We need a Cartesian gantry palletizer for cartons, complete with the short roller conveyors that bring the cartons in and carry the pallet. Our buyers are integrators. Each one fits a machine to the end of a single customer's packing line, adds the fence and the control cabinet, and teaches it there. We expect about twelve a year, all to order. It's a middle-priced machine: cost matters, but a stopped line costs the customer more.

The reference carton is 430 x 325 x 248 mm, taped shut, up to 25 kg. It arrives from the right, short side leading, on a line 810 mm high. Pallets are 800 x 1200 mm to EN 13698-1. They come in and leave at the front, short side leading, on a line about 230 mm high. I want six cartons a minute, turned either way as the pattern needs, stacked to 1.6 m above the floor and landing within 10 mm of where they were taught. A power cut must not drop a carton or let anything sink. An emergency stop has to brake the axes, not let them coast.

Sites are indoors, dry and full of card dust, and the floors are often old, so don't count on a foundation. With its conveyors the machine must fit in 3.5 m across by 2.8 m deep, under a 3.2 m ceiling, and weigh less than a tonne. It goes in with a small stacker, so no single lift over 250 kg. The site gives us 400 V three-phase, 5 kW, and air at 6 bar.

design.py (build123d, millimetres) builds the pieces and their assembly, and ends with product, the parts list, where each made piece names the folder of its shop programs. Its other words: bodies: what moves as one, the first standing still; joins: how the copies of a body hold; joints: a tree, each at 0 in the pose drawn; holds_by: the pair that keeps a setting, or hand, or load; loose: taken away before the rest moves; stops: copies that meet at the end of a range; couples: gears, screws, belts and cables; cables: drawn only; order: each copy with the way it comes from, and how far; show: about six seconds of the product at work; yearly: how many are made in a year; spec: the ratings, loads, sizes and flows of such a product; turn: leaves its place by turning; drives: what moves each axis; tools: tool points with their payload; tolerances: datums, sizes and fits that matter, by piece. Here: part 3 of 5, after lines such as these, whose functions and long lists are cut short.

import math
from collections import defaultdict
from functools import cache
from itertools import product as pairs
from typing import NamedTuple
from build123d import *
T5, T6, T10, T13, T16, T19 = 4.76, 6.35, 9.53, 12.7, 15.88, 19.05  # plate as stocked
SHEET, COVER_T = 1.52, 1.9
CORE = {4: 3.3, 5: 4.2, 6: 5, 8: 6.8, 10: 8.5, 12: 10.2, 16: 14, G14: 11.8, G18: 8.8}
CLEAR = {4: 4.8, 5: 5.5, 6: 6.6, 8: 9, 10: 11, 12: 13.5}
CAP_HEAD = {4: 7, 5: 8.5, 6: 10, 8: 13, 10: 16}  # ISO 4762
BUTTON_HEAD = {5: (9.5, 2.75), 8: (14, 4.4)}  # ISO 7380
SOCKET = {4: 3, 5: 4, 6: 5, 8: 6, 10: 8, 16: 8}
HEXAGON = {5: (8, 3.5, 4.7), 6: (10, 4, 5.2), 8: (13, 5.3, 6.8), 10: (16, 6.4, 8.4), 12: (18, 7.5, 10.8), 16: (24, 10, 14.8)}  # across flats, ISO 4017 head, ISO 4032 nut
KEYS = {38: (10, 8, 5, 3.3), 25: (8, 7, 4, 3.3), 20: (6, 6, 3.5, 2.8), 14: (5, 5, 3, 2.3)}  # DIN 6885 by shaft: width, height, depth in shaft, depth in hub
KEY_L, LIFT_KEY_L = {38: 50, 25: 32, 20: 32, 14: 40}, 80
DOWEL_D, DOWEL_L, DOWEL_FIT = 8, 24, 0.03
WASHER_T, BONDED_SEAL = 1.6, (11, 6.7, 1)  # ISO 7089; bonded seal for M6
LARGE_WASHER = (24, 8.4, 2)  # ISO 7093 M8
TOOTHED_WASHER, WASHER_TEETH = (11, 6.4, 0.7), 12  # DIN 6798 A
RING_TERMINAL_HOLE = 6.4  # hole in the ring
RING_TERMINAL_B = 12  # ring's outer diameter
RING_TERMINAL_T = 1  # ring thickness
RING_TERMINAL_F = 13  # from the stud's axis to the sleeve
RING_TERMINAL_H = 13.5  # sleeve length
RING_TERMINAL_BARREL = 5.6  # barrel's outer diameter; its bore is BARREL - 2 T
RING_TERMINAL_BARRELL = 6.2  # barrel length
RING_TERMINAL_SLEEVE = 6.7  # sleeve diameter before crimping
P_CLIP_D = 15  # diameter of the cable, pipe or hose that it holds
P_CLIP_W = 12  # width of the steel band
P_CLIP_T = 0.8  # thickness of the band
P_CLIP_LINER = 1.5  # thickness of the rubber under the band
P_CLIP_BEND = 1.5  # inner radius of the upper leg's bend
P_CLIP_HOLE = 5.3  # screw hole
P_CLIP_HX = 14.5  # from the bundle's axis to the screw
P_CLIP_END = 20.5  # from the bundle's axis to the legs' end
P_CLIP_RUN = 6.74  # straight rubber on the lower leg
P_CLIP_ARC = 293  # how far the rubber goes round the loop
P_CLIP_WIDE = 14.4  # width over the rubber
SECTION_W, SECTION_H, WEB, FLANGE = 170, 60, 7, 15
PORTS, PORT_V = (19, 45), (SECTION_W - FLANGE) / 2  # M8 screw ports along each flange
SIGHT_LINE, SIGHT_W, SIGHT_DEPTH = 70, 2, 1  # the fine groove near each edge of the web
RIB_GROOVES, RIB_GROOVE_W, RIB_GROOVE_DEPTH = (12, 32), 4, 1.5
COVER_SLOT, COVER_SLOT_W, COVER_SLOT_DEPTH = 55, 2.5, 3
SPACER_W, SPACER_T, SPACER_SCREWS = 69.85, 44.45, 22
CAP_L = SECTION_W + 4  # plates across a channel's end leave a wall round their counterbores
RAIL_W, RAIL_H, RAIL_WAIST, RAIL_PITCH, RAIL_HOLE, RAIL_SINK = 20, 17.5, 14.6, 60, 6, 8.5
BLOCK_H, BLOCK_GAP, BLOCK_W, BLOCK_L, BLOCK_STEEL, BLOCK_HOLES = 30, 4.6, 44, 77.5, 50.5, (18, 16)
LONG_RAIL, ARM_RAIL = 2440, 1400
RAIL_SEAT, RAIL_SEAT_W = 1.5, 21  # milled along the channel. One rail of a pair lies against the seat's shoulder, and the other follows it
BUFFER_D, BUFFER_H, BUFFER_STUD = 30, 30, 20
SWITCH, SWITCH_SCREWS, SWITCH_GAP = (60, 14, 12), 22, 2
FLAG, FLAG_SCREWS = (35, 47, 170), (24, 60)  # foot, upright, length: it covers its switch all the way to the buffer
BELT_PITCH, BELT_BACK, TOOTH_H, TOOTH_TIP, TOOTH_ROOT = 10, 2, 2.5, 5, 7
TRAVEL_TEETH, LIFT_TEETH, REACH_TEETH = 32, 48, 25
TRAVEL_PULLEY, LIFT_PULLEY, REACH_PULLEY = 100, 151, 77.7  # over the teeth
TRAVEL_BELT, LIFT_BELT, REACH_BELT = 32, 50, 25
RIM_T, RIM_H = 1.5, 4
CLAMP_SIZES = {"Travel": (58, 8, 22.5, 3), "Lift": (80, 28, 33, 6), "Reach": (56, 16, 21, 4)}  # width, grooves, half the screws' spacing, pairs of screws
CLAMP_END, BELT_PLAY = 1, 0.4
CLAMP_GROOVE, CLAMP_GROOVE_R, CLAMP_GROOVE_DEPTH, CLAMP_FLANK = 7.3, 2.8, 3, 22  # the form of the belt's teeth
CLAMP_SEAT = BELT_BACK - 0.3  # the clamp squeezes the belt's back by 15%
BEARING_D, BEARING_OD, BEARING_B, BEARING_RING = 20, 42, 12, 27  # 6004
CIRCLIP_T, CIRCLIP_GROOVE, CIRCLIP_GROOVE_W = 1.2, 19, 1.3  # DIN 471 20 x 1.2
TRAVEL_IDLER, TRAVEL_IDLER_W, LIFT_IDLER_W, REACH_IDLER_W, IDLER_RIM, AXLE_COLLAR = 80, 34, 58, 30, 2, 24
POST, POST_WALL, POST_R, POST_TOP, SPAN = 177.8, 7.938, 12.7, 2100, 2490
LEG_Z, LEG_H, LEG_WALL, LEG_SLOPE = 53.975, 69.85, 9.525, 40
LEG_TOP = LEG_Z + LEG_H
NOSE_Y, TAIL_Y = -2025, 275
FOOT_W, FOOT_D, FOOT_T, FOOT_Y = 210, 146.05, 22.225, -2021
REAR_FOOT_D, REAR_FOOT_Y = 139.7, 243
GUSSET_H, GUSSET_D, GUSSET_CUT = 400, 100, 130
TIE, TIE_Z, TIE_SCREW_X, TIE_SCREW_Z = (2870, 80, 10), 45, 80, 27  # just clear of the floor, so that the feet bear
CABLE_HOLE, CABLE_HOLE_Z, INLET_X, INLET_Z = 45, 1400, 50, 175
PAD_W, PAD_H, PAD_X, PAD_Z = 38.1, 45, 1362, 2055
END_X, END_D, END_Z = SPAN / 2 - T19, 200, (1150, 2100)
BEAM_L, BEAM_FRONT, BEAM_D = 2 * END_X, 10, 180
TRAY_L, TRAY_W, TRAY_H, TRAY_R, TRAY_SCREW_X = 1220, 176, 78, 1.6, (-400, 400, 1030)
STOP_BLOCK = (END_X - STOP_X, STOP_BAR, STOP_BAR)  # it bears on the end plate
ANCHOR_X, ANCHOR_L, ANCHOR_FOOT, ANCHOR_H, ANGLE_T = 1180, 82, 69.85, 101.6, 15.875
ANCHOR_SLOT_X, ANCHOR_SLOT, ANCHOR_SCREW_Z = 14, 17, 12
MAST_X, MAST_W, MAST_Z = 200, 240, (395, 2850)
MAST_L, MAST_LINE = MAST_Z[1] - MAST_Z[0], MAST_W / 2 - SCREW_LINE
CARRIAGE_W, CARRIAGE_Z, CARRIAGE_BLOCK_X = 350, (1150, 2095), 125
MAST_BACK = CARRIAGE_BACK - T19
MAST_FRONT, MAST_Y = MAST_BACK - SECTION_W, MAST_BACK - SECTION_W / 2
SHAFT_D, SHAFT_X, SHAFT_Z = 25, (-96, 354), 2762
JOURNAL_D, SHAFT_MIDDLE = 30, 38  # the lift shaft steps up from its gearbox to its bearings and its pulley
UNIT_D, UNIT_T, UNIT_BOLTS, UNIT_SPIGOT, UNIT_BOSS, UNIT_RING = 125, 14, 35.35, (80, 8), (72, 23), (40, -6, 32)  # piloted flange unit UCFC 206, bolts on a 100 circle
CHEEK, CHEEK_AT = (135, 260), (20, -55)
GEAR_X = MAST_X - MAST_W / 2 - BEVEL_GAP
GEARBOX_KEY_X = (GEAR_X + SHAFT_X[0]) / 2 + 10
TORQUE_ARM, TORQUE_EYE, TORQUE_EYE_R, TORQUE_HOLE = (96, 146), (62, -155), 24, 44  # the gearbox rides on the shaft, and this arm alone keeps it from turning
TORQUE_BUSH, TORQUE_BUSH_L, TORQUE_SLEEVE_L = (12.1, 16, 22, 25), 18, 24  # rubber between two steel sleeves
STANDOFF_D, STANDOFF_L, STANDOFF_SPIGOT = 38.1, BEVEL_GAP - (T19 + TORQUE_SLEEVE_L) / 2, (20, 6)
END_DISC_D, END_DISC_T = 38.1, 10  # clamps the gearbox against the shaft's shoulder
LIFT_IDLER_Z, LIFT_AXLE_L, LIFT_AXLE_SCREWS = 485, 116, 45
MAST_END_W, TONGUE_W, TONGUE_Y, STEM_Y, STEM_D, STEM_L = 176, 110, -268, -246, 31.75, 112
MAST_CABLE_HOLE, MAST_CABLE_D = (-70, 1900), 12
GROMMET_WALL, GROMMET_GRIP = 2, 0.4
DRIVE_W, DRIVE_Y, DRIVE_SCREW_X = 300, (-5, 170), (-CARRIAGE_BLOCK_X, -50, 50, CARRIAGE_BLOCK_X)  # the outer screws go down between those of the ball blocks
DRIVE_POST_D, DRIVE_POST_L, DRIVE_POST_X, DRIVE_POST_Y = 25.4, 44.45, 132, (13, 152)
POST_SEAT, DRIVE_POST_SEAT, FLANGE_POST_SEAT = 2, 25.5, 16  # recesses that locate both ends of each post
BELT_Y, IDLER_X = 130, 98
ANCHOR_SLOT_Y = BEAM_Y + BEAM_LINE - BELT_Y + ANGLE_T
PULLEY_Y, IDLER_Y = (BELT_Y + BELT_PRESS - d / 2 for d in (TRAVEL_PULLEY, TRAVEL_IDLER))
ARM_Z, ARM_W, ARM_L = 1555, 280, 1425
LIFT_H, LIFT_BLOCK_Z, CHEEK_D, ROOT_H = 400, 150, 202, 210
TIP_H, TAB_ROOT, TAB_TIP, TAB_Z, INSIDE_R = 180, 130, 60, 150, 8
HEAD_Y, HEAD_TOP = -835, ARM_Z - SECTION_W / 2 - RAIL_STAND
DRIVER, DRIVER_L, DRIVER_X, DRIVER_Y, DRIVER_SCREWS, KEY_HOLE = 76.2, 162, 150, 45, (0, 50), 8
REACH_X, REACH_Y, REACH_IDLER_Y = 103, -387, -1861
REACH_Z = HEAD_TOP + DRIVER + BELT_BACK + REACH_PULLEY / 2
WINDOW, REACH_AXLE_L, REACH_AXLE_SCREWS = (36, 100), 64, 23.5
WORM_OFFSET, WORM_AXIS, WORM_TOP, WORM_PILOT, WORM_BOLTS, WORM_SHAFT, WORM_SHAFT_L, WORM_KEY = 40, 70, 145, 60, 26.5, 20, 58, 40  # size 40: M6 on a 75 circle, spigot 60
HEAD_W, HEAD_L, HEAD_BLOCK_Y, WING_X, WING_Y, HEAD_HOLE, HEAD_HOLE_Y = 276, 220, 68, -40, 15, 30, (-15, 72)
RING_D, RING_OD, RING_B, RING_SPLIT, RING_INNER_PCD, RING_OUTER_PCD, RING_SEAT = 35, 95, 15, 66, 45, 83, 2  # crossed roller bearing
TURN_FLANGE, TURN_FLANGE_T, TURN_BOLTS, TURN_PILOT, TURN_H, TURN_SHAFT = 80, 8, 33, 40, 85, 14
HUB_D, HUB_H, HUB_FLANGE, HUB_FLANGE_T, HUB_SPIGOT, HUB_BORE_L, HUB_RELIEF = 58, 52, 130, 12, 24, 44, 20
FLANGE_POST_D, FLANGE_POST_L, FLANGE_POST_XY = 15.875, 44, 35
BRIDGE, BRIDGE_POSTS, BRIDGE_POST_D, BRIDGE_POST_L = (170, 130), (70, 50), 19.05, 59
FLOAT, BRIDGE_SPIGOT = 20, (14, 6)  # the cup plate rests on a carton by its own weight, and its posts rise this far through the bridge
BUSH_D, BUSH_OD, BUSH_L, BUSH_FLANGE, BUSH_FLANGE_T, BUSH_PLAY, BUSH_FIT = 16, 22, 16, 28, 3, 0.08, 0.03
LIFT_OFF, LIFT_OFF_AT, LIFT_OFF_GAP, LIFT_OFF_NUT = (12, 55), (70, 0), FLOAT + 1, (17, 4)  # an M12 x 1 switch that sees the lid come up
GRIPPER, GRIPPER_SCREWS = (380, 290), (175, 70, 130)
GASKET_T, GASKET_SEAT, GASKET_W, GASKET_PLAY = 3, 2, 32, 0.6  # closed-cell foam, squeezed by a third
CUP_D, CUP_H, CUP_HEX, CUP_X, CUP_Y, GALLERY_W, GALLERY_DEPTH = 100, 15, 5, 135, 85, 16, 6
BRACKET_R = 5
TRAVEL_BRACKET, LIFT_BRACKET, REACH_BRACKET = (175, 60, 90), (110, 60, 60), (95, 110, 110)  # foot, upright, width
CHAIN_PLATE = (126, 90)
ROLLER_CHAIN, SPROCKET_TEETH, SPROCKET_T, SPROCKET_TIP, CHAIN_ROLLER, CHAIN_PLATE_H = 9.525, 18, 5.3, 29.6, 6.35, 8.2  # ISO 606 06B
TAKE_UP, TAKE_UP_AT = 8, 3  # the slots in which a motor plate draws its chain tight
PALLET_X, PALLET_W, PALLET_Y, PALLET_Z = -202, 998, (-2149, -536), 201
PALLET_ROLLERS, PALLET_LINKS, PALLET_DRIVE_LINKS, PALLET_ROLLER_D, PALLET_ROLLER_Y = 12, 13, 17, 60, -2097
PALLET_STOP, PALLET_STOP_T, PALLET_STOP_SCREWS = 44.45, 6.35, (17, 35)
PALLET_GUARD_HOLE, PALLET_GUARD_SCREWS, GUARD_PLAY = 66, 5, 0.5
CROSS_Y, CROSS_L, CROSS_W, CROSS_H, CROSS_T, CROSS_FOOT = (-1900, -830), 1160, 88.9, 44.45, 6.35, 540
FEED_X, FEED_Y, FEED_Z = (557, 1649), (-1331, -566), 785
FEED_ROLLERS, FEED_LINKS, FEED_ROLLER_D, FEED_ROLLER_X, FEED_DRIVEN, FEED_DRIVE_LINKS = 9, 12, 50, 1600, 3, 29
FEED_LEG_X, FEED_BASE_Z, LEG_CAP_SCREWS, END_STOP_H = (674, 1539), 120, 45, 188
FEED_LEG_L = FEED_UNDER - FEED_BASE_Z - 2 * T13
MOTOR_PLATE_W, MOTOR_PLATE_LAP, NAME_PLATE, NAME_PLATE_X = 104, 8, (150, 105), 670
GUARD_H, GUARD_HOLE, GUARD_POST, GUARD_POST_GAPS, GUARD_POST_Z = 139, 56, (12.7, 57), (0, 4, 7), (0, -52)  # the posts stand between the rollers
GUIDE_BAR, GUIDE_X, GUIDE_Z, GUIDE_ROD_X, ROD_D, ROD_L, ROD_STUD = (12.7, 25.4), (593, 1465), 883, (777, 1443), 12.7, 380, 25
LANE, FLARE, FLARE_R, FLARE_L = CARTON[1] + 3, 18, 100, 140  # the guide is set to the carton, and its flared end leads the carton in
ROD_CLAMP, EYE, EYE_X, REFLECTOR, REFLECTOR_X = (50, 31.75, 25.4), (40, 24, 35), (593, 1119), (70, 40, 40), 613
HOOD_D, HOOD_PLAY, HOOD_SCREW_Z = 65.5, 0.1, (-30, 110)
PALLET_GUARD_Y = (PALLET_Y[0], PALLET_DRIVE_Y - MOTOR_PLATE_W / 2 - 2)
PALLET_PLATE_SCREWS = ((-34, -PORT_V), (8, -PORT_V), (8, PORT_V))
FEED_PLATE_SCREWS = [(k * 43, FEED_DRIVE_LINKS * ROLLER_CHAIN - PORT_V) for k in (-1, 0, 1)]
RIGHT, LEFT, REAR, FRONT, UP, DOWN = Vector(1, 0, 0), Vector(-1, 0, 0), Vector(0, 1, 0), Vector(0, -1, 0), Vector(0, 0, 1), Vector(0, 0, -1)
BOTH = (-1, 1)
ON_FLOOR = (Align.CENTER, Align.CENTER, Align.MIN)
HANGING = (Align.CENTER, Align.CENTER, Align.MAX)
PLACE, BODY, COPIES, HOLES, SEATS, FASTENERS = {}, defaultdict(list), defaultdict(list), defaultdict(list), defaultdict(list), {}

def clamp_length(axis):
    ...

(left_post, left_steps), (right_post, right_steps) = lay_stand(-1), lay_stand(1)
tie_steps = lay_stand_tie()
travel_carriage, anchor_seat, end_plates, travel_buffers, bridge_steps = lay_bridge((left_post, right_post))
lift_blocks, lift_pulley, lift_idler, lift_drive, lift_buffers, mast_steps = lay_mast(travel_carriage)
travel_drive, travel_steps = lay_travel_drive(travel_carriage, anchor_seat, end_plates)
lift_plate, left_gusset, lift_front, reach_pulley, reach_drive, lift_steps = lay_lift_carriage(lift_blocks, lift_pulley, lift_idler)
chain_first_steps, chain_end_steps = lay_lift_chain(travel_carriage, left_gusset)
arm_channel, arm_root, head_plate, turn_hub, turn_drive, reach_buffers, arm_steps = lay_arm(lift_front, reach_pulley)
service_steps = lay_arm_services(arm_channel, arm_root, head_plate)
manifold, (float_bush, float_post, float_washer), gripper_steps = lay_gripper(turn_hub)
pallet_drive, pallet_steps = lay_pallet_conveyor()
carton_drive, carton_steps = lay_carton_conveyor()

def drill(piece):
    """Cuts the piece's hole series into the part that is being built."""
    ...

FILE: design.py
@cache
def channel_section():
    """Across y, with the web's outer face on x and the flanges rising from it."""
    inside = SECTION_W / 2 - FLANGE
    with BuildSketch() as section:
        Rectangle(SECTION_W, SECTION_H, align=(Align.CENTER, Align.MIN))
        with Locations((0, WEB)):
            Rectangle(2 * inside, SECTION_H, align=(Align.CENTER, Align.MIN), mode=Mode.SUBTRACT)
        fillet(section.vertices().filter_by(lambda v: v.Y < SECTION_H), 2)
        with Locations(*[(s * PORT_V, u) for s, u in pairs(BOTH, PORTS)]):
            Circle(CORE[8] / 2, mode=Mode.SUBTRACT)
        with GridLocations(2 * SIGHT_LINE, 1, 2, 1):
            Rectangle(SIGHT_W, 2 * SIGHT_DEPTH, mode=Mode.SUBTRACT)
        with Locations(*[(s * inside, u) for s, u in pairs(BOTH, RIB_GROOVES)]):
            Rectangle(2 * RIB_GROOVE_DEPTH, RIB_GROOVE_W, mode=Mode.SUBTRACT)
        with Locations(*[(s * inside, COVER_SLOT + COVER_SLOT_W / 2) for s in BOTH]):
            Rectangle(2 * COVER_SLOT_DEPTH, COVER_SLOT_W, mode=Mode.SUBTRACT)
    return section.sketch


def channel(piece, length):
    with BuildPart() as part:
        extrude(Plane.YZ.offset(-length / 2) * channel_section(), length, RIGHT)
        for seat in SEATS[piece]:
            with Locations(seat):
                Box(length + 2, RAIL_SEAT_W, 2 * RAIL_SEAT, align=ON_FLOOR, mode=Mode.SUBTRACT)
        drill(piece)
    return part.part


def plate(piece, width, height, thickness, corner=0, centre=(0, 0)):
    """A rectangular plate or a length of flat bar, lying on z = 0."""
    with BuildPart() as part:
        with BuildSketch(), Locations(centre):
            RectangleRounded(width, height, corner) if corner else Rectangle(width, height)
        extrude(amount=thickness)
        drill(piece)
    return part.part


def bar(piece, length, width, height):
    """A length of bar along x, about its middle."""
    with BuildPart() as part:
        Box(length, width, height)
        drill(piece)
    return part.part


def post(piece):
    with BuildPart() as part:
        with BuildSketch():
            RectangleRounded(POST, POST, POST_R)
            RectangleRounded(POST - 2 * POST_WALL, POST - 2 * POST_WALL, POST_R - POST_WALL, mode=Mode.SUBTRACT)
        extrude(amount=POST_TOP - T5 - LEG_TOP)
        drill(piece)
    return part.part


def standoff(d, length):
    with BuildPart() as part:
        Cylinder(d / 2, length, align=ON_FLOOR)
        chamfer(part.edges().filter_by(GeomType.CIRCLE), 0.5)
        Hole(CLEAR[8] / 2)
    return part.part


def bracket(piece, foot, upright, width):
    """A bent angle: its foot lies along x, its upright stands at x = 0."""
    with BuildPart() as part:
        with BuildSketch(Plane.XZ) as side:
            Polygon((0, 0), (foot, 0), (foot, T5), (T5, T5), (T5, upright), (0, upright), align=None)
            fillet(side.vertices().sort_by_distance((T5, T5))[0], BRACKET_R)
            fillet(side.vertices().sort_by_distance((0, 0))[0], BRACKET_R + T5)
        extrude(amount=width / 2, both=True)
        drill(piece)
    return part.part


def angle_section(width, height, wall=ANGLE_T):
    with BuildSketch(Plane.YZ) as section:
        Polygon((0, 0), (width, 0), (width, wall), (wall, wall), (wall, height), (0, height), align=None)
    return section.sketch


def clamp_grooves(axis):
    count = CLAMP_SIZES[axis][1]
    return [(k - (count - 1) / 2) * BELT_PITCH for k in range(count)]

def clamp(axis, belt):
    """The belt's back lies in the shallow channel, its teeth in the grooves."""
    with BuildPart() as part:
        Box(clamp_length(axis), CLAMP_SIZES[axis][0], T19, align=ON_FLOOR)
        with BuildSketch(Plane.XY.offset(T19)):
            Rectangle(clamp_length(axis), belt + BELT_PLAY)
        extrude(amount=-CLAMP_SEAT, mode=Mode.SUBTRACT)
        with BuildSketch(Plane.XY.offset(T19 - CLAMP_SEAT)) as grooves, Locations(*[(x, 0) for x in clamp_grooves(axis)]):
            RectangleRounded(CLAMP_GROOVE, belt + 5, CLAMP_GROOVE_R)
        extrude(grooves.sketch, CLAMP_SEAT, UP, mode=Mode.SUBTRACT)
        extrude(grooves.sketch, -CLAMP_GROOVE_DEPTH, taper=CLAMP_FLANK, mode=Mode.SUBTRACT)
        drill(f"{axis} belt clamp")
    return part.part


IDLER_BORE, BEARING_SEAT, AXLE_FIT = 37, BEARING_OD - 0.03, BEARING_D - 0.01  # P7 for the ring that turns, g6 for the one that stands


def idler_wheel(d, width, rim):
    """A smooth idler with a bearing seat at each side, and rims that guide the belt if it has any."""
    with BuildPart() as part:
        Cylinder(d / 2, width)
        if rim:
            with Locations((0, 0, (width - IDLER_RIM) / 2), (0, 0, (IDLER_RIM - width) / 2)):
                Cylinder(d / 2 + rim, IDLER_RIM)
        with Locations((0, 0, (width - BEARING_B) / 2), (0, 0, (BEARING_B - width) / 2)):
            Cylinder(BEARING_SEAT / 2, BEARING_B, mode=Mode.SUBTRACT)
        chamfer(part.edges().filter_by(lambda e: e.geom_type == GeomType.CIRCLE and abs(e.radius - BEARING_SEAT / 2) < 0.01 and abs(e.center().Z) > width / 2 - 1), 0.5)
        Cylinder(IDLER_BORE / 2, width, mode=Mode.SUBTRACT)
    return part.part


def collar_length(width):
    return width - 2 * BEARING_B - 0.1


def idler_axle(piece, length, width, bore=0):
    with BuildPart() as part:
        Cylinder(AXLE_FIT / 2, length)
        chamfer(part.edges().filter_by(GeomType.CIRCLE), 0.5)
        Cylinder(AXLE_COLLAR / 2, collar_length(width))
        with Locations(*[(0, 0, s * (width + CIRCLIP_GROOVE_W) / 2) for s in BOTH]):
            Cylinder(BEARING_D / 2, CIRCLIP_GROOVE_W, mode=Mode.SUBTRACT)
            Cylinder(CIRCLIP_GROOVE / 2, CIRCLIP_GROOVE_W)
        if bore:
            Cylinder(bore / 2, length, mode=Mode.SUBTRACT)
        drill(piece)
    return part.part


def key_seat(shaft_d, z, length=0):
    """The sketch of a keyway's floor on the +x side of a shaft along z."""
    width, _, depth, _ = KEYS[shaft_d]
    with BuildSketch(Plane((shaft_d / 2 - depth, 0, z), x_dir=UP, z_dir=RIGHT)) as seat:
        SlotOverall(length or KEY_L[shaft_d], width)
    return seat.sketch


def keyed_bore(shaft_d):
    width, _, _, depth = KEYS[shaft_d]
    with BuildSketch() as bore:
        Circle(shaft_d / 2)
        Rectangle(shaft_d / 2 + depth, width, align=(Align.MIN, Align.CENTER))
    return bore.sketch


def tabbed_outline(height):
    """The arm's plates: a tab under the middle carries the buffer."""
    edge = [(ARM_W / 2, height / 2), (ARM_W / 2, -height / 2), (TAB_ROOT / 2, -height / 2), (TAB_TIP / 2, -TAB_Z)]
    with BuildSketch() as outline:
        Polygon(*edge[::-1], *[(-x, y) for x, y in edge], align=None)
        fillet(outline.vertices().filter_by(lambda v: abs(abs(v.X) - TAB_ROOT / 2) < 0.01), INSIDE_R)
    return outline.sketch


def belt_window(side):
    with BuildSketch() as window, Locations((side * (REACH_X - MAST_X), REACH_Z - ARM_Z)):
        RectangleRounded(*WINDOW, INSIDE_R)
    return window.sketch


def arm_gusset(piece):
    with BuildPart() as part:
        with BuildSketch():
            Polygon((0, -LIFT_H / 2), (T19, -LIFT_H / 2), (T19, LIFT_H / 2), (0, LIFT_H / 2), (-CHEEK_D, ROOT_H / 2), (-CHEEK_D, -ROOT_H / 2), align=None)
        extrude(amount=T19)
        drill(piece)
    return part.part


def mast_end_plate(piece):
    """Closes the mast's end; its tongue stands out in front for the buffer."""
    edge = [(MAST_END_W / 2, CAP_L / 2), (MAST_END_W / 2, -CAP_L / 2), (TONGUE_W / 2, -CAP_L / 2), (TONGUE_W / 2, TONGUE_Y - MAST_Y)]
    with BuildPart() as part:
        with BuildSketch() as outline:
            Polygon(*edge[::-1], *[(-x, y) for x, y in edge], align=None)
            fillet(outline.vertices().filter_by(lambda v: abs(v.X) < TONGUE_W / 2 + 1), INSIDE_R)
        extrude(amount=T13)
        drill(piece)
    return part.part


def make_floor_plate():
    return plate("Floor plate", FOOT_W, FOOT_D, FOOT_T)


def make_nose_plate():
    return plate("Nose plate", FOOT_W, FOOT_D, FOOT_T)


def make_rear_foot():
    return plate("Rear foot", FOOT_W, REAR_FOOT_D, LEG_Z)


def make_stand_tie():
    return plate("Stand tie", *TIE)


LEG_RUN = LEG_H * math.tan(math.radians(LEG_SLOPE))


def make_outrigger():
    """A channel with its back on z = 0, both ends cut on the slope."""
    with BuildPart() as part:
        with BuildSketch(Plane.XZ):
            Polygon((NOSE_Y + LEG_RUN, 0), (TAIL_Y - LEG_RUN, 0), (TAIL_Y, LEG_H), (NOSE_Y, LEG_H), align=None)
        extrude(amount=POST / 2, both=True)
        with Locations(((NOSE_Y + TAIL_Y) / 2, 0, LEG_WALL)):
            Box(TAIL_Y - NOSE_Y, POST - 2 * LEG_WALL, LEG_H, align=ON_FLOOR, mode=Mode.SUBTRACT)
    return part.part


def make_left_post():
    return post("Left post")


def make_right_post():
    return post("Right post")


def make_post_cap():
    return plate("Post cap", POST, POST, T5, POST_R)


def make_post_gusset():
    with BuildPart() as part:
        with BuildSketch():
            Polygon((0, 0), (GUSSET_D, 0), (GUSSET_D, GUSSET_H - GUSSET_CUT), (T13, GUSSET_H), (0, GUSSET_H), align=None)
        extrude(amount=T13)
    return part.part


def make_guard_pad():
    return plate("Guard pad", PAD_H, PAD_W, T6)


def make_lower_front_channel():
    return channel("Lower front channel", BEAM_L)


def make_lower_rear_channel():
    return channel("Lower rear channel", BEAM_L)


def make_upper_front_channel():
    return channel("Upper front channel", BEAM_L)


def make_upper_rear_channel():
    return channel("Upper rear channel", BEAM_L)


def make_beam_spacer():
    return bar("Beam spacer", BEAM_D - 2 * WEB, SPACER_W, SPACER_T)


def make_beam_end_plate():
    return plate("Beam end plate", END_D, END_Z[1] - END_Z[0], T19, 2)


def trough(plane, width, height):
    """The section of a sheet with both sides bent up."""
    with BuildSketch(plane) as section:
        Rectangle(width, height, align=(Align.CENTER, Align.MIN))
        fillet(section.vertices().group_by(Axis.Y)[0], TRAY_R + SHEET)
        with Locations((0, SHEET)):
            RectangleRounded(width - 2 * SHEET, 2 * height, TRAY_R, align=(Align.CENTER, Align.MIN), mode=Mode.SUBTRACT)
    return section.sketch


def make_chain_tray():
    with BuildPart() as part:
        extrude(trough(Plane.YZ, TRAY_W, TRAY_H), TRAY_L / 2, both=True)
        drill("Chain tray")
    return part.part


def make_buffer_block():
    return plate("Buffer block", *STOP_BLOCK)


def make_belt_anchor():
    """Slides in its slots while the screw through its corner draws the belt tight."""
    with BuildPart() as part:
        extrude(angle_section(ANCHOR_FOOT, ANCHOR_H), ANCHOR_L / 2, both=True)
        with BuildSketch(), Locations(*[(s * ANCHOR_SLOT_X, ANCHOR_SLOT_Y) for s in BOTH]):
            SlotOverall(ANCHOR_SLOT, CLEAR[8])
        extrude(amount=ANGLE_T, mode=Mode.SUBTRACT)
        drill("Belt anchor")
    return part.part


def make_travel_belt_clamp():
    return clamp("Travel", TRAVEL_BELT)


def make_travel_carriage():
    return plate("Travel carriage", CARRIAGE_W, CARRIAGE_Z[1] - CARRIAGE_Z[0], T19)


def make_travel_chain_bracket():
    return bracket("Travel chain bracket", *TRAVEL_BRACKET)


def make_drive_base_plate():
    return plate("Drive base plate", DRIVE_W, DRIVE_Y[1] - MAST_BACK, T13, 2, (0, (DRIVE_Y[1] + MAST_BACK) / 2))


def make_drive_top_plate():
    return plate("Drive top plate", DRIVE_W, DRIVE_Y[1] - DRIVE_Y[0], T13, 2, (0, sum(DRIVE_Y) / 2))


def make_drive_post():
    return standoff(DRIVE_POST_D, DRIVE_POST_L + 2 * POST_SEAT)


def make_switch_flag():
    return bracket("Switch flag", *FLAG)


def make_travel_idler():
    return idler_wheel(TRAVEL_IDLER, TRAVEL_IDLER_W, 0)


def make_travel_idler_axle():
    return idler_axle("Travel idler axle", DRIVE_POST_L, TRAVEL_IDLER_W, CLEAR[8])


def make_left_mast_channel():
    return channel("Left mast channel", MAST_L)


def make_right_mast_channel():
    return channel("Right mast channel", MAST_L)


def make_mast_spacer():
    return bar("Mast spacer", MAST_W - 2 * WEB, SPACER_W, SPACER_T)


def make_head_cheek():
    return plate("Head cheek", *CHEEK, T13, 2, CHEEK_AT)


SHAFT_PLAY, CENTRE_D = 0.01, 11
SHAFT_STEPS = ((SHAFT_D, SHAFT_X[0], GEAR_X), (JOURNAL_D, GEAR_X, MAST_X - MAST_W / 2 + WEB), (SHAFT_MIDDLE, MAST_X - MAST_W / 2 + WEB, MAST_X + MAST_W / 2 - WEB), (JOURNAL_D, MAST_X + MAST_W / 2 - WEB, SHAFT_X[1]))
SHAFT_KEYS = ((SHAFT_MIDDLE, MAST_X, KEY_L[SHAFT_MIDDLE]), (SHAFT_D, GEARBOX_KEY_X, LIFT_KEY_L))


def make_lift_shaft():
    with BuildPart() as part:
        for d, start, end in SHAFT_STEPS:
            with Locations((0, 0, start)):
                Cylinder((d - SHAFT_PLAY) / 2, end - start, align=ON_FLOOR)
        chamfer([face.outer_wire().edge() for face in part.faces().filter_by(Plane.XY)], 0.5)
        for d, z, length in SHAFT_KEYS:
            extrude(key_seat(d, z, length), d, mode=Mode.SUBTRACT)
        with Locations((0, 0, SHAFT_X[0])):
            Cone(CENTRE_D / 2, 0, CENTRE_D / 2 / math.tan(math.radians(30)), align=ON_FLOOR, mode=Mode.SUBTRACT)  # centre hole
        drill("Lift shaft")
    return part.part


def make_torque_arm():
    with BuildPart() as part:
        with BuildSketch():
            with BuildLine():
                corner, eye = Vector(*TORQUE_ARM) / 2, Vector(TORQUE_EYE)
                ends = [eye + Vector(TORQUE_EYE_R, 0).rotate(Axis.Z, angle) for angle in (10, -70, -140)]
                Polyline(ends[2], (-corner.X, -corner.Y), (-corner.X, corner.Y), corner, ends[0])
                ThreePointArc(*ends)
            make_face()
        extrude(amount=T19)
        drill("Torque arm")
    return part.part


STANDOFF_SPIGOT_D = STANDOFF_SPIGOT[0] - 0.06


def make_gearbox_standoff():
    """Its spigot goes into the mast's web; the torque arm's bush is screwed to its end."""
    with BuildPart() as part:
        Cylinder(STANDOFF_D / 2, STANDOFF_L, align=ON_FLOOR)
        Cylinder(STANDOFF_SPIGOT_D / 2, STANDOFF_SPIGOT[1], align=HANGING)
        ends = part.edges().filter_by(GeomType.CIRCLE).sort_by(Axis.Z)
        chamfer([ends[0], ends[-1]], 0.5)
        Hole(CLEAR[12] / 2)
    return part.part


def make_shaft_end_disc():
    with BuildPart() as part:
        Cylinder(END_DISC_D / 2, END_DISC_T, align=ON_FLOOR)
        chamfer(part.edges().filter_by(GeomType.CIRCLE), 0.5)
        Hole(CLEAR[10] / 2)
    return part.part


def make_lift_idler():
    return idler_wheel(LIFT_PULLEY, LIFT_IDLER_W, 3)


def make_lift_idler_axle():
    return idler_axle("Lift idler axle", LIFT_AXLE_L, LIFT_IDLER_W)


def make_mast_foot_plate():
    return mast_end_plate("Mast foot plate")


def make_mast_head_plate():
    return mast_end_plate("Mast head plate")


def make_buffer_stem():
    with BuildPart() as part:
        Cylinder(STEM_D / 2, STEM_L, align=ON_FLOOR)
        chamfer(part.edges().filter_by(GeomType.CIRCLE), 0.5)
        drill("Buffer stem")
    return part.part


def make_lift_chain_plate():
    return plate("Lift chain plate", *CHAIN_PLATE, T5, 3)


def make_lift_chain_bracket():
    return bracket("Lift chain bracket", *LIFT_BRACKET)


def make_lift_carriage_plate():
    return plate("Lift carriage plate", ARM_W - 2 * T19, LIFT_H, T19)


def make_left_arm_gusset():
    return arm_gusset("Left arm gusset")


def make_right_arm_gusset():
    return arm_gusset("Right arm gusset")


def make_lift_carriage_front():
    with BuildPart() as part:
        Box(ARM_W, ROOT_H, T16, align=ON_FLOOR)
        extrude(belt_window(1), T16, mode=Mode.SUBTRACT)
        drill("Lift carriage front")
    return part.part


def make_lift_clamp_pad():
    return plate("Lift clamp pad", clamp_length("Lift"), CLAMP_SIZES["Lift"][0], T16, 2)


def make_lift_belt_clamp():
    return clamp("Lift", LIFT_BELT)


def make_left_arm_channel():
    return channel("Left arm channel", ARM_L)


def make_right_arm_channel():
    return channel("Right arm channel", ARM_L)


def make_arm_root_plate():
    with BuildPart() as part:
        extrude(tabbed_outline(ROOT_H), T19, UP)
        extrude(belt_window(-1), T19, mode=Mode.SUBTRACT)
        drill("Arm root plate")
    return part.part


def make_arm_end_plate():
    with BuildPart() as part:
        extrude(tabbed_outline(TIP_H), T13, UP)
        drill("Arm end plate")
    return part.part


def make_reach_idler():
    return idler_wheel(REACH_PULLEY, REACH_IDLER_W, 3)


def make_reach_idler_axle():
    return idler_axle("Reach idler axle", REACH_AXLE_L, REACH_IDLER_W)


def make_reach_chain_bracket():
    return bracket("Reach chain bracket", *REACH_BRACKET)


RING_RELIEF = RING_SPLIT + 6


def make_head_carriage():
    """Its own z points down. The wing carries the cable chain's end; the recess centres the crossed roller bearing."""
    with BuildPart() as part:
        with BuildSketch() as outline:
            Rectangle(HEAD_W, HEAD_L)
            with Locations((WING_X - MAST_X, -WING_Y)):
                Rectangle(MAST_X - WING_X, HEAD_L / 2 + WING_Y, align=Align.MIN)
            fillet(outline.vertices(), INSIDE_R)
        extrude(amount=T19)
        with Locations((0, 0, T19)):
            Cylinder(RING_OD / 2, RING_SEAT, align=HANGING, mode=Mode.SUBTRACT)
            Cylinder(RING_RELIEF / 2, RING_SEAT + 1, align=HANGING, mode=Mode.SUBTRACT)
        drill("Head carriage")
    return part.part


def make_reach_belt_driver():
    with BuildPart() as part:
        extrude(angle_section(DRIVER, DRIVER), DRIVER_L / 2, both=True)
        drill("Reach belt driver")
    return part.part


def make_reach_belt_clamp():
    return clamp("Reach", REACH_BELT)


SPIGOT_D = RING_D - 0.02


def make_turn_hub():
    """Keyed to the gearbox, centred in the bearing's inner ring and screwed to it."""
    top = HUB_H + HUB_SPIGOT
    with BuildPart() as part:
        Cylinder(HUB_FLANGE / 2, HUB_FLANGE_T, align=ON_FLOOR)
        Cylinder(HUB_D / 2, HUB_H, align=ON_FLOOR)
        Cylinder(SPIGOT_D / 2, top, align=ON_FLOOR)
        chamfer(part.edges().sort_by(Axis.Z)[-1], 1)
        Cylinder(HUB_RELIEF / 2, top - HUB_BORE_L, align=ON_FLOOR, mode=Mode.SUBTRACT)
        extrude(keyed_bore(TURN_SHAFT), top, mode=Mode.SUBTRACT)
        drill("Turn hub")
    return part.part


def make_flange_post():
    return standoff(FLANGE_POST_D, FLANGE_POST_L + 2 * POST_SEAT)


def make_bridge_plate():
    return plate("Bridge plate", *BRIDGE, T10, 6)


BRIDGE_POST_TOP = BRIDGE_POST_L + T10 + BUSH_FLANGE_T
BRIDGE_SHOULDER, BRIDGE_SPIGOT_D = BRIDGE_POST_TOP - BUSH_L - FLOAT, BRIDGE_SPIGOT[0] - 0.04


def make_bridge_post():
    """Its spigot goes into the lid, and its journal slides in the bridge's bush as far as the shoulder."""
    with BuildPart() as part:
        Cylinder(BRIDGE_POST_D / 2, BRIDGE_SHOULDER, align=ON_FLOOR)
        Cylinder((BUSH_D - BUSH_PLAY) / 2, BRIDGE_POST_TOP, align=ON_FLOOR)
        Cylinder(BRIDGE_SPIGOT_D / 2, BRIDGE_SPIGOT[1], align=HANGING)
        ends = part.edges().filter_by(GeomType.CIRCLE).sort_by(Axis.Z)
        chamfer([ends[0], ends[-1]], 0.5)
        drill("Bridge post")
    return part.part


def gallery(width):
    """The vacuum gallery's shape: a spine, and a branch to each pair of cups."""
    with BuildSketch() as ways:
        Rectangle(2 * CUP_X, width)
        with GridLocations(CUP_X, 1, 3, 1):
            SlotCenterToCenter(2 * CUP_Y, width, rotation=90)
    return ways.sketch


def make_vacuum_manifold():
    with BuildPart() as part:
        with BuildSketch():
            RectangleRounded(*GRIPPER, 3)
        extrude(amount=T16)
        extrude(Plane.XY.offset(T16) * gallery(GASKET_W), GASKET_SEAT, DOWN, mode=Mode.SUBTRACT)
        extrude(Plane.XY.offset(T16) * gallery(GALLERY_W), GALLERY_DEPTH, DOWN, mode=Mode.SUBTRACT)
        drill("Vacuum manifold")
    return part.part


def make_manifold_gasket():
    """A band on the ledge round the gallery, so that every screw lies outside it and the lid seats on metal."""
    with BuildPart() as part:
        extrude(gallery(GASKET_W - GASKET_PLAY), GASKET_T, UP)
        extrude(gallery(GALLERY_W), GASKET_T, UP, mode=Mode.SUBTRACT)
    return part.part


def make_manifold_lid():
    return plate("Manifold lid", *GRIPPER, T6, 3)


def make_pallet_conveyor_drive_side():
    return channel("Pallet conveyor drive side", PALLET_Y[1] - PALLET_Y[0])


def make_pallet_conveyor_idle_side():
    return channel("Pallet conveyor idle side", PALLET_Y[1] - PALLET_Y[0])


def make_cross_member():
    with BuildPart() as part:
        Box(CROSS_L, CROSS_W, CROSS_H, align=ON_FLOOR)
        with Locations((0, 0, CROSS_T)):
            Box(CROSS_L, CROSS_W - 2 * CROSS_T, CROSS_H, align=ON_FLOOR, mode=Mode.SUBTRACT)
        drill("Cross member")
    return part.part


def motor_plate(piece, bottom, top, screws, toward):
    """Its slots point toward the roller that its chain drives."""
    with BuildPart() as part:
        with BuildSketch():
            with Locations((0, (bottom + top) / 2)):
                RectangleRounded(MOTOR_PLATE_W, top - bottom, 3)
            with Locations(*[Vector(p) + Vector(TAKE_UP_AT, 0).rotate(Axis.Z, toward) for p in screws]):
                SlotCenterToCenter(TAKE_UP, CLEAR[6], rotation=toward, mode=Mode.SUBTRACT)
        extrude(amount=T10)
        drill(piece)
    return part.part


def make_pallet_motor_plate():
    return motor_plate("Pallet motor plate", -SECTION_W / 2, SECTION_W / 2, PALLET_PLATE_SCREWS, 180)


def make_pallet_chain_guard():
    """Half of the guard, notched round the rollers"""
    with BuildPart() as part:
        with BuildSketch():
            with Locations((PALLET_GUARD_Y[0], GUARD_PLAY)):
                Rectangle(PALLET_GUARD_Y[1] - PALLET_GUARD_Y[0], SECTION_W / 2 - GUARD_PLAY, align=Align.MIN)
            with Locations(*[(PALLET_ROLLER_Y + k * PALLET_LINKS * ROLLER_CHAIN, 0) for k in range(PALLET_ROLLERS)]):
                Circle(PALLET_GUARD_HOLE / 2, mode=Mode.SUBTRACT)
        extrude(amount=COVER_T)
        drill("Pallet chain guard")
    return part.part


def make_pallet_stop():
    with BuildPart() as part:
        extrude(angle_section(PALLET_STOP, PALLET_STOP, PALLET_STOP_T), PALLET_W / 2, both=True)
        drill("Pallet stop")
    return part.part


def make_conveyor_end_cap():
    return plate("Conveyor end cap", SECTION_H, CAP_L, T13, 3)


def make_carton_conveyor_rear_side():
    return channel("Carton conveyor rear side", FEED_X[1] - FEED_X[0])


def make_carton_conveyor_front_side():
    return channel("Carton conveyor front side", FEED_X[1] - FEED_X[0])


COVER = (FEED_X[1] - FEED_X[0] - 0.6, SECTION_W - 2 * (FLANGE - COVER_SLOT_DEPTH) - 0.6, COVER_T)


def make_chain_guard():
    """Notched to pass the motor plate."""
    with BuildPart() as part:
        with BuildSketch():
            Rectangle(COVER[0], GUARD_H)
            with Locations((FEED_ROLLER_X - FEED_DRIVEN * FEED_LINKS * ROLLER_CHAIN - sum(FEED_X) / 2, -GUARD_H / 2)):
                Rectangle(MOTOR_PLATE_W + 2, 2 * (MOTOR_PLATE_LAP + 1), mode=Mode.SUBTRACT)
        extrude(amount=COVER_T)
        drill("Chain guard")
    return part.part


def make_guard_post():
    with BuildPart() as part:
        Cylinder(GUARD_POST[0] / 2, GUARD_POST[1], align=ON_FLOOR)
        chamfer(part.edges().filter_by(GeomType.CIRCLE), 0.5)
        drill("Guard post")
    return part.part


def make_side_cover():
    return plate("Side cover", *COVER)


def make_name_plate():
    return plate("Name plate", *NAME_PLATE, SHEET, 5)


def make_carton_motor_plate():
    top = FEED_DRIVE_LINKS * ROLLER_CHAIN - SECTION_W / 2 + FLANGE + MOTOR_PLATE_LAP
    return motor_plate("Carton motor plate", -MOTOR_PLATE_W / 2, top, FEED_PLATE_SCREWS, 90)


HOOD_W, HOOD_END, HOOD_TOP = MOTOR_PLATE_W + 2 * (HOOD_PLAY + SHEET), -MOTOR_PLATE_W / 2 - 1 - SHEET, FEED_DRIVE_LINKS * ROLLER_CHAIN - SECTION_W / 2 - 1
HOOD_NOTCH = TRAY_R + SHEET + 1


def make_drive_chain_hood():
    """Shuts in the carton conveyor's drive sprocket: two sides and an end bent up, the corners notched."""
    with BuildPart() as part:
        extrude(trough(Plane.YZ, -2 * HOOD_END, HOOD_D), HOOD_W / 2 - HOOD_NOTCH, both=True)
        Box(HOOD_W, HOOD_TOP, HOOD_D, align=(Align.CENTER, Align.MIN, Align.MIN), mode=Mode.SUBTRACT)
        extrude(trough(Plane.XZ.offset(-HOOD_TOP), HOOD_W, HOOD_D), HOOD_TOP - HOOD_END - HOOD_NOTCH, FRONT)
        drill("Drive chain hood")
    return part.part


def make_carton_end_stop():
    return plate("Carton end stop", FEED_Y[1] - FEED_Y[0], END_STOP_H + 3, T13, 2, (0, (END_STOP_H - 3) / 2))


def make_conveyor_leg():
    return channel("Conveyor leg", FEED_LEG_L)


def make_leg_cap():
    return plate("Leg cap", SECTION_H, CAP_L, T13, 2)


def make_leg_base_plate():
    return plate("Leg base plate", CAP_L, FEED_Y[1] - FEED_Y[0], T13, 2)


def make_carton_guide():
    with BuildPart() as part:
        with BuildLine() as path:
            straight = Line((0, 0), (GUIDE_X[1] - GUIDE_X[0], 0))
            flare = JernArc(straight @ 1, straight % 1, FLARE_R, -FLARE)
            PolarLine(flare @ 1, FLARE_L, -FLARE)
        with BuildSketch(Plane.YZ):
            Rectangle(*GUIDE_BAR)
        sweep(path=path.line)
        drill("Carton guide")
    return part.part


def make_guide_rod():
    with BuildPart() as part:
        Cylinder(ROD_D / 2, ROD_L, align=ON_FLOOR)
        drill("Guide rod")
    return part.part


def make_guide_clamp():
    return plate("Guide clamp", *ROD_CLAMP)


# ================================================================ pieces that are bought
@cache
def make_fastener(name):
    kind, m, length = FASTENERS[name]
    with BuildPart() as part:
        if kind in ("Nut", "Hexagon screw"):
            flats, head, nut = HEXAGON[m]
            height = nut if kind == "Nut" else head
            with BuildSketch():
                RegularPolygon(flats / 2, 6, major_radius=False)
            extrude(amount=height)
            Cone(flats / 2 + height * 1.7, flats / 2 - 0.2, height, align=ON_FLOOR, mode=Mode.INTERSECT)
        elif kind == "Cap screw":
            height = m
            Cylinder(CAP_HEAD[m] / 2, height, align=ON_FLOOR)
        elif kind == "Button screw":
            d, height = BUTTON_HEAD[m]
            Cylinder(d / 2, height, align=ON_FLOOR)
            fillet(part.edges().sort_by(Axis.Z)[-1], 0.85 * height)
        else:
            height = 0
        if kind == "Nut":
            Hole(m / 2)
        else:
            Cylinder(m / 2, length, align=HANGING)
        if kind not in ("Nut", "Hexagon screw"):
            with BuildSketch(Plane.XY.offset(height)):
                RegularPolygon({"Cap screw": SOCKET[m], "Button screw": m * 0.6, "Set screw": m / 2}[kind] / 2, 6, major_radius=False)
            extrude(amount=-0.55 * (height or m), mode=Mode.SUBTRACT)
    return part.part


def ring(outer, inner, height):
    with BuildPart() as part:
        Cylinder(outer / 2, height, align=ON_FLOOR)
        Hole(inner / 2)
    return part.part


def make_washer_m8():
    return ring(16, 8.4, WASHER_T)


def make_washer_m6():
    return ring(12, 6.4, WASHER_T)


def make_large_washer_m8():
    return ring(*LARGE_WASHER)


def make_toothed_washer():
    """Drawn pressed flat"""
    outer, inner, t = TOOTHED_WASHER
    with BuildPart() as part:
        with BuildSketch():
            Circle(outer / 2)
            Circle(inner / 2, mode=Mode.SUBTRACT)
            with PolarLocations(outer / 2, WASHER_TEETH):
                Rectangle(2, 0.6, mode=Mode.SUBTRACT)
        extrude(amount=t)
    return part.part


def tube(inner, outer, length):
    with BuildPart() as part:
        Cylinder(outer / 2, length)
        Hole(inner / 2)
    return part.part


def make_torque_bush_inner_sleeve():
    return tube(*TORQUE_BUSH[:2], TORQUE_SLEEVE_L)


def make_torque_bush_rubber():
    return tube(*TORQUE_BUSH[1:3], TORQUE_BUSH_L)


def make_torque_bush_outer_sleeve():
    return tube(*TORQUE_BUSH[2:], TORQUE_BUSH_L)


def make_bridge_bush():
    with BuildPart() as part:
        Cylinder(BUSH_FLANGE / 2, BUSH_FLANGE_T, align=ON_FLOOR)
        Cylinder(BUSH_OD / 2, BUSH_L - BUSH_FLANGE_T, align=HANGING)
        Hole(BUSH_D / 2)
        rims = part.edges().filter_by(GeomType.CIRCLE).group_by(Axis.Z)
        chamfer(rims[0] + rims[-1], 0.4)
    return part.part


LIFT_OFF_Z = LIFT_OFF_GAP - BRIDGE_POST_L


def make_lift_off_switch():
    """Drawn in one with its lower nut"""
    with BuildPart() as part:
        with BuildSketch():
            RegularPolygon(LIFT_OFF_NUT[0] / 2, 6, major_radius=False)
        extrude(amount=-LIFT_OFF_NUT[1])
        with Locations((0, 0, LIFT_OFF_Z)):
            Cylinder(LIFT_OFF[0] / 2, LIFT_OFF[1], align=ON_FLOOR)
    return part.part


def make_lift_off_switch_nut():
    with BuildPart() as part:
        with BuildSketch():
            RegularPolygon(LIFT_OFF_NUT[0] / 2, 6, major_radius=False)
            Circle(LIFT_OFF[0] / 2, mode=Mode.SUBTRACT)
        extrude(amount=LIFT_OFF_NUT[1])
    return part.part


def make_hose_clip_band():
    r, b = P_CLIP_D / 2 + P_CLIP_LINER + P_CLIP_T / 2, P_CLIP_BEND + P_CLIP_T / 2  # to the middle of the band: the loop, the upper leg's bend
    zl, zu = r + P_CLIP_T / 2, 1.5 * P_CLIP_T + 0.2
    fall = math.asin((zl - zu - b) / (r + b))
    xb = (r + b) * math.cos(fall)
    deg = math.degrees(fall)
    with BuildPart() as band:
        with BuildLine(Plane.XZ) as path:
            Line((P_CLIP_END, P_CLIP_T / 2), (0, P_CLIP_T / 2))
            CenterArc((0, zl), r, -90, -270 - deg)
            CenterArc((xb, zu + b), b, 180 - deg, 90 + deg)
            Line((xb, zu), (P_CLIP_END, zu))
        with BuildSketch(Plane(origin=(P_CLIP_END, 0, P_CLIP_T / 2), x_dir=(0, 1, 0), z_dir=(-1, 0, 0))):
            Rectangle(P_CLIP_W, P_CLIP_T)
        sweep(path=path.line)
        with Locations((P_CLIP_HX, 0)):
            Cylinder(P_CLIP_HOLE / 2, 10, mode=Mode.SUBTRACT)
        fillet(band.edges().filter_by(Axis.Z).group_by(Axis.X)[-1], 0.4 * P_CLIP_W)  # the legs' rounded ends
    return band.part

def make_hose_clip_liner():
    r = P_CLIP_D / 2 + P_CLIP_LINER  # the band's inside
    zl = r + P_CLIP_T
    with BuildPart() as liner:
        with BuildSketch(Plane.YZ) as channel:  # a channel that grips the band's edges
            with Locations((0, (P_CLIP_T + P_CLIP_LINER - 0.8) / 2)):
                Rectangle(P_CLIP_WIDE, P_CLIP_T + P_CLIP_LINER + 0.8)
            with Locations((0, P_CLIP_T / 2)):
                Rectangle(P_CLIP_W + 0.1, P_CLIP_T + 0.1, mode=Mode.SUBTRACT)
            with Locations((0, -0.5)):
                Rectangle(P_CLIP_W - 4, 1.2, mode=Mode.SUBTRACT)
        extrude(amount=P_CLIP_RUN)
        revolve(channel.sketch, axis=Axis((0, 0, zl), (0, 1, 0)), revolution_arc=P_CLIP_ARC)
        split(bisect_by=Plane.XY)  # the screw presses the lips flat on the face below
    return liner.part


def make_bonded_seal():
    return ring(*BONDED_SEAL)


def make_earth_ring_terminal():
    with BuildPart() as terminal:
        with BuildSketch():
            Circle(RING_TERMINAL_B / 2)
            with Locations((RING_TERMINAL_F / 2 - 0.1, 0)):
                Rectangle(RING_TERMINAL_F - 0.2, 0.85 * RING_TERMINAL_BARREL)  # the neck, which runs into the barrel
            Circle(RING_TERMINAL_HOLE / 2, mode=Mode.SUBTRACT)
        extrude(amount=RING_TERMINAL_T)
        with BuildSketch(Plane.YZ.offset(RING_TERMINAL_F - 0.8)):
            with Locations((0, RING_TERMINAL_BARREL / 2)):
                Circle(RING_TERMINAL_BARREL / 2)
                Circle(RING_TERMINAL_BARREL / 2 - RING_TERMINAL_T, mode=Mode.SUBTRACT)
        extrude(amount=RING_TERMINAL_BARRELL)
    return terminal.part


def make_earth_terminal_sleeve():
    with BuildPart() as cover:
        with BuildSketch(Plane.YZ.offset(RING_TERMINAL_F)):
            with Locations((0, RING_TERMINAL_BARREL / 2)):
                Circle(RING_TERMINAL_SLEEVE / 2)
                Circle(RING_TERMINAL_BARREL / 2 + 0.03, mode=Mode.SUBTRACT)
        extrude(amount=RING_TERMINAL_H)
        fillet(cover.edges().filter_by(GeomType.CIRCLE).group_by(Axis.X)[-1].sort_by(SortBy.RADIUS)[-1], 0.2)
    return cover.part


def sleeve(d, wall):
    with BuildPart() as part:
        Cylinder((d + GROMMET_GRIP) / 2, wall, align=ON_FLOOR)
        Cylinder(d / 2 + GROMMET_WALL, GROMMET_WALL, align=HANGING)
        Hole(d / 2 - GROMMET_WALL)
    return part.part


def make_small_grommet():
    return sleeve(MAST_CABLE_D, WEB)


def make_large_grommet():
    return sleeve(HEAD_HOLE, T19)


def make_harness_grommet():
    return sleeve(CABLE_HOLE, T19 + POST_WALL)


def make_dowel():
    with BuildPart() as part:
        Cylinder(DOWEL_D / 2, DOWEL_L, align=ON_FLOOR)
        chamfer(part.edges().filter_by(GeomType.CIRCLE), 0.8)
    return part.part


def parallel_key(shaft_d, length=0):
    with BuildPart() as part:
        with BuildSketch():
            SlotOverall(length or KEY_L[shaft_d], KEYS[shaft_d][0])
        extrude(amount=KEYS[shaft_d][1])
    return part.part


def make_key_for_38_shaft():
    return parallel_key(SHAFT_MIDDLE)


def make_key_for_25_shaft():
    return parallel_key(SHAFT_D)


def make_long_key_for_25_shaft():
    return parallel_key(SHAFT_D, LIFT_KEY_L)


def make_key_for_20_shaft():
    return parallel_key(WORM_SHAFT)


def make_key_for_14_shaft():
    return parallel_key(TURN_SHAFT)


def make_bearing_outer_ring():
    return ring(BEARING_OD, BEARING_RING + 0.2, BEARING_B)


def make_bearing_inner_ring():
    return ring(BEARING_RING, BEARING_D, BEARING_B)


def make_circlip():
    with BuildPart() as part:
        with BuildSketch():
            with Locations((0, 0.5)):
                Circle(CIRCLIP_GROOVE / 2 + 2.1)
            with Locations((0, -CIRCLIP_GROOVE / 2 - 0.5)):
                RectangleRounded(11.6, 5, 1.5)
            Circle(CIRCLIP_GROOVE / 2, mode=Mode.SUBTRACT)
            Rectangle(3.6, BEARING_D, align=(Align.CENTER, Align.MAX), mode=Mode.SUBTRACT)
            with Locations(*[(s * 3.8, -CIRCLIP_GROOVE / 2 - 1.2) for s in BOTH]):
                Circle(1, mode=Mode.SUBTRACT)
        extrude(amount=CIRCLIP_T)
    return part.part


def rail_section(play):
    w, n, h = RAIL_W / 2 + play, RAIL_WAIST / 2 + play, RAIL_H
    edge = [(w, -play), (w, 0.45 * h), (n, 0.58 * h), (n, 0.68 * h), (w, 0.8 * h), (w, 0.95 * h + play), (w - 0.05 * h, h + play)]
    with BuildSketch(Plane.YZ) as section:
        Polygon(*edge, *[(-y, z) for y, z in edge[::-1]], align=None)
    return section.sketch


def rail(piece, length):
    with BuildPart() as part:
        extrude(rail_section(0), length / 2, both=True)
        drill(piece)
    return part.part


def make_long_rail():
    return rail("Long rail", LONG_RAIL)


def make_arm_rail():
    return rail("Arm rail", ARM_RAIL)


def make_ball_block():
    with BuildPart() as part:
        with Locations((0, 0, BLOCK_GAP)):
            Box(BLOCK_STEEL, BLOCK_W, BLOCK_H - BLOCK_GAP, align=ON_FLOOR)
            Box(BLOCK_L, BLOCK_W - 1.4, BLOCK_H - BLOCK_GAP - 1.3, align=ON_FLOOR)  # end caps and wipers
        extrude(rail_section(0.15), BLOCK_L, both=True, mode=Mode.SUBTRACT)
        drill("Ball block")
    return part.part


def make_buffer():
    with BuildPart() as part:
        with Locations((0, 0, 2)):
            Cylinder(BUFFER_D / 2, BUFFER_H - 2, align=ON_FLOOR)
        fillet(part.edges().sort_by(Axis.Z)[-1], 2)
    return part.part


def make_buffer_stud():
    with BuildPart() as part:
        Cylinder(BUFFER_D / 2, 2, align=ON_FLOOR)
        Cylinder(4, BUFFER_STUD, align=HANGING)
    return part.part


def make_limit_switch():
    return plate("Limit switch", *SWITCH, 2)


def pulley(piece, teeth, d, belt, shaft_d):
    face = belt + BELT_PLAY
    with BuildPart() as part:
        with BuildSketch():
            Circle(d / 2)
            with PolarLocations(d / 2, teeth, start_angle=180 / teeth):
                Polygon((0.3, 3.8), (-TOOTH_H, 2.6), (-TOOTH_H, -2.6), (0.3, -3.8), align=None, mode=Mode.SUBTRACT)
        extrude(amount=face / 2, both=True)
        with Locations(*[(0, 0, s * (face + RIM_T) / 2) for s in BOTH]):
            Cylinder(d / 2 + RIM_H, RIM_T)
        extrude(keyed_bore(shaft_d), face, both=True, mode=Mode.SUBTRACT)
        drill(piece)
    return part.part


def make_travel_pulley():
    return pulley("Travel pulley", TRAVEL_TEETH, TRAVEL_PULLEY, TRAVEL_BELT, SHAFT_D)


def make_lift_pulley():
    return pulley("Lift pulley", LIFT_TEETH, LIFT_PULLEY, LIFT_BELT, SHAFT_MIDDLE)


def make_reach_pulley():
    return pulley("Reach pulley", REACH_TEETH, REACH_PULLEY, REACH_BELT, WORM_SHAFT)


def toothed_edge(start, end, phase, y, toward):
    """The corners of a belt's teeth along x, one tooth at phase."""
    first, last = math.ceil((start - phase) / BELT_PITCH), math.floor((end - phase) / BELT_PITCH)
    tooth = ((-TOOTH_ROOT / 2, 0), (-TOOTH_TIP / 2, TOOTH_H), (TOOTH_TIP / 2, TOOTH_H), (TOOTH_ROOT / 2, 0))
    return [(phase + k * BELT_PITCH + x, y + toward * h) for k in range(first, last + 1) for x, h in tooth]


def belt_loop(centres, d, width, phase):
    """An open belt round two wheels, its ends meeting under the clamp; its teeth on the wheels are left off"""
    r, clear = d / 2, 25
    with BuildPart() as part:
        with BuildSketch():
            with Locations((centres / 2, 0)):
                SlotCenterToCenter(centres, d + 2 * BELT_BACK)
            with BuildLine():
                Polyline((0, -r), *toothed_edge(clear, centres - clear, phase, -r, 1), (centres, -r))
                ThreePointArc((centres, -r), (centres + r, 0), (centres, r))
                Polyline((centres, r), *toothed_edge(clear, centres - clear, phase, r, -1)[::-1], (0, r))
                ThreePointArc((0, r), (-r, 0), (0, -r))
            make_face(mode=Mode.SUBTRACT)
        extrude(amount=width / 2, both=True)
    return part.part


def make_lift_belt():
    return belt_loop(SHAFT_Z - LIFT_IDLER_Z, LIFT_PULLEY, LIFT_BELT, ARM_Z - LIFT_IDLER_Z + BELT_PITCH / 2)


def make_reach_belt():
    return belt_loop(REACH_Y - REACH_IDLER_Y, REACH_PULLEY, REACH_BELT, HEAD_Y + DRIVER_Y - REACH_IDLER_Y + BELT_PITCH / 2)


def make_travel_belt_span():
    end = ANCHOR_X + clamp_length("Travel") / 2 - CLAMP_END
    with BuildPart() as part:
        with BuildSketch():
            Polygon((-end, 0), (end, 0), (end, BELT_BACK), *toothed_edge(-end, end, BELT_PITCH / 2, BELT_BACK, 1)[::-1], (-end, BELT_BACK), align=None)
        extrude(amount=TRAVEL_BELT / 2, both=True)
    return part.part


def make_travel_belt_loop():
    centre = Vector(IDLER_X, IDLER_Y - PULLEY_Y)
    leave = math.atan2(centre.Y, centre.X) - math.acos(((TRAVEL_PULLEY + TRAVEL_IDLER) / 2 + BELT_BACK) / centre.length)
    ray = lambda a: Vector(math.cos(a), math.sin(a))
    with BuildPart() as part:
        with BuildSketch():
            with BuildLine():
                ends = []
                for t in (0, BELT_BACK):
                    r, back = TRAVEL_PULLEY / 2 + t, TRAVEL_IDLER / 2 + BELT_BACK - t
                    ThreePointArc((0, -r), ray(-math.pi / 4) * r, ray(leave) * r)
                    Line(ray(leave) * r, centre - ray(leave) * back)
                    ends.append(((0, -r), centre + ray(math.radians(112)) * back))
                    ThreePointArc(centre - ray(leave) * back, centre + ray(math.radians(140)) * back, ends[-1][1])
                for a, b in zip(*ends):
                    Line(a, b)
            make_face()
            mirror(about=Plane.YZ)
        extrude(amount=TRAVEL_BELT / 2, both=True)
    return part.part


RACE_D, RACE_Z, RACE_B = 46, 4, 12


def make_flange_bearing_housing():
    with BuildPart() as part:
        Cylinder(UNIT_D / 2, UNIT_T, align=ON_FLOOR)
        Cylinder(UNIT_BOSS[0] / 2, UNIT_BOSS[1], align=ON_FLOOR)
        Cylinder(UNIT_SPIGOT[0] / 2 - 0.02, UNIT_SPIGOT[1], align=HANGING)
        chamfer(part.edges().filter_by(GeomType.CIRCLE).sort_by(Axis.Z)[-1], 3)
        chamfer(part.edges().filter_by(GeomType.CIRCLE).sort_by(Axis.Z)[0], 0.5)
        Hole(UNIT_RING[0] / 2 + 0.1)
        with Locations((0, 0, RACE_Z - 0.1)):
            Cylinder(RACE_D / 2 + 0.1, RACE_B + 0.2, align=ON_FLOOR, mode=Mode.SUBTRACT)
        drill("Flange bearing housing")
    return part.part


def make_flange_bearing_inner_ring():
    d, start, end = UNIT_RING
    with BuildPart() as part:
        with Locations((0, 0, start)):
            Cylinder(d / 2, end - start, align=ON_FLOOR)
        with Locations((0, 0, RACE_Z)):
            Cylinder(RACE_D / 2, RACE_B, align=ON_FLOOR)
        Hole(JOURNAL_D / 2)
        drill("Flange bearing inner ring")
    return part.part


def make_crossed_roller_outer_ring():
    with BuildPart() as part:
        Cylinder(RING_OD / 2, RING_B, align=ON_FLOOR)
        Hole(RING_SPLIT / 2 - 1.9)
        with Locations((0, 0, RING_B / 2)):
            Cylinder(RING_SPLIT / 2 + 2.1, 6.2, mode=Mode.SUBTRACT)
        drill("Crossed roller outer ring")
    return part.part


def make_crossed_roller_inner_ring():
    with BuildPart() as part:
        Cylinder(RING_SPLIT / 2 - 2, RING_B, align=ON_FLOOR)
        with Locations((0, 0, RING_B / 2)):
            Cylinder(RING_SPLIT / 2 + 2, 6)
        Hole(RING_D / 2)
        drill("Crossed roller inner ring")
    return part.part


def octagon(side, cut):
    with BuildSketch() as outline:
        Rectangle(side, side)
        chamfer(outline.vertices(), cut)
    return outline.sketch


def rotor_room(side, length):
    """Diameter, start and length of a motor's rotor."""
    return 0.55 * side, 0.22 * length, 0.5 * length
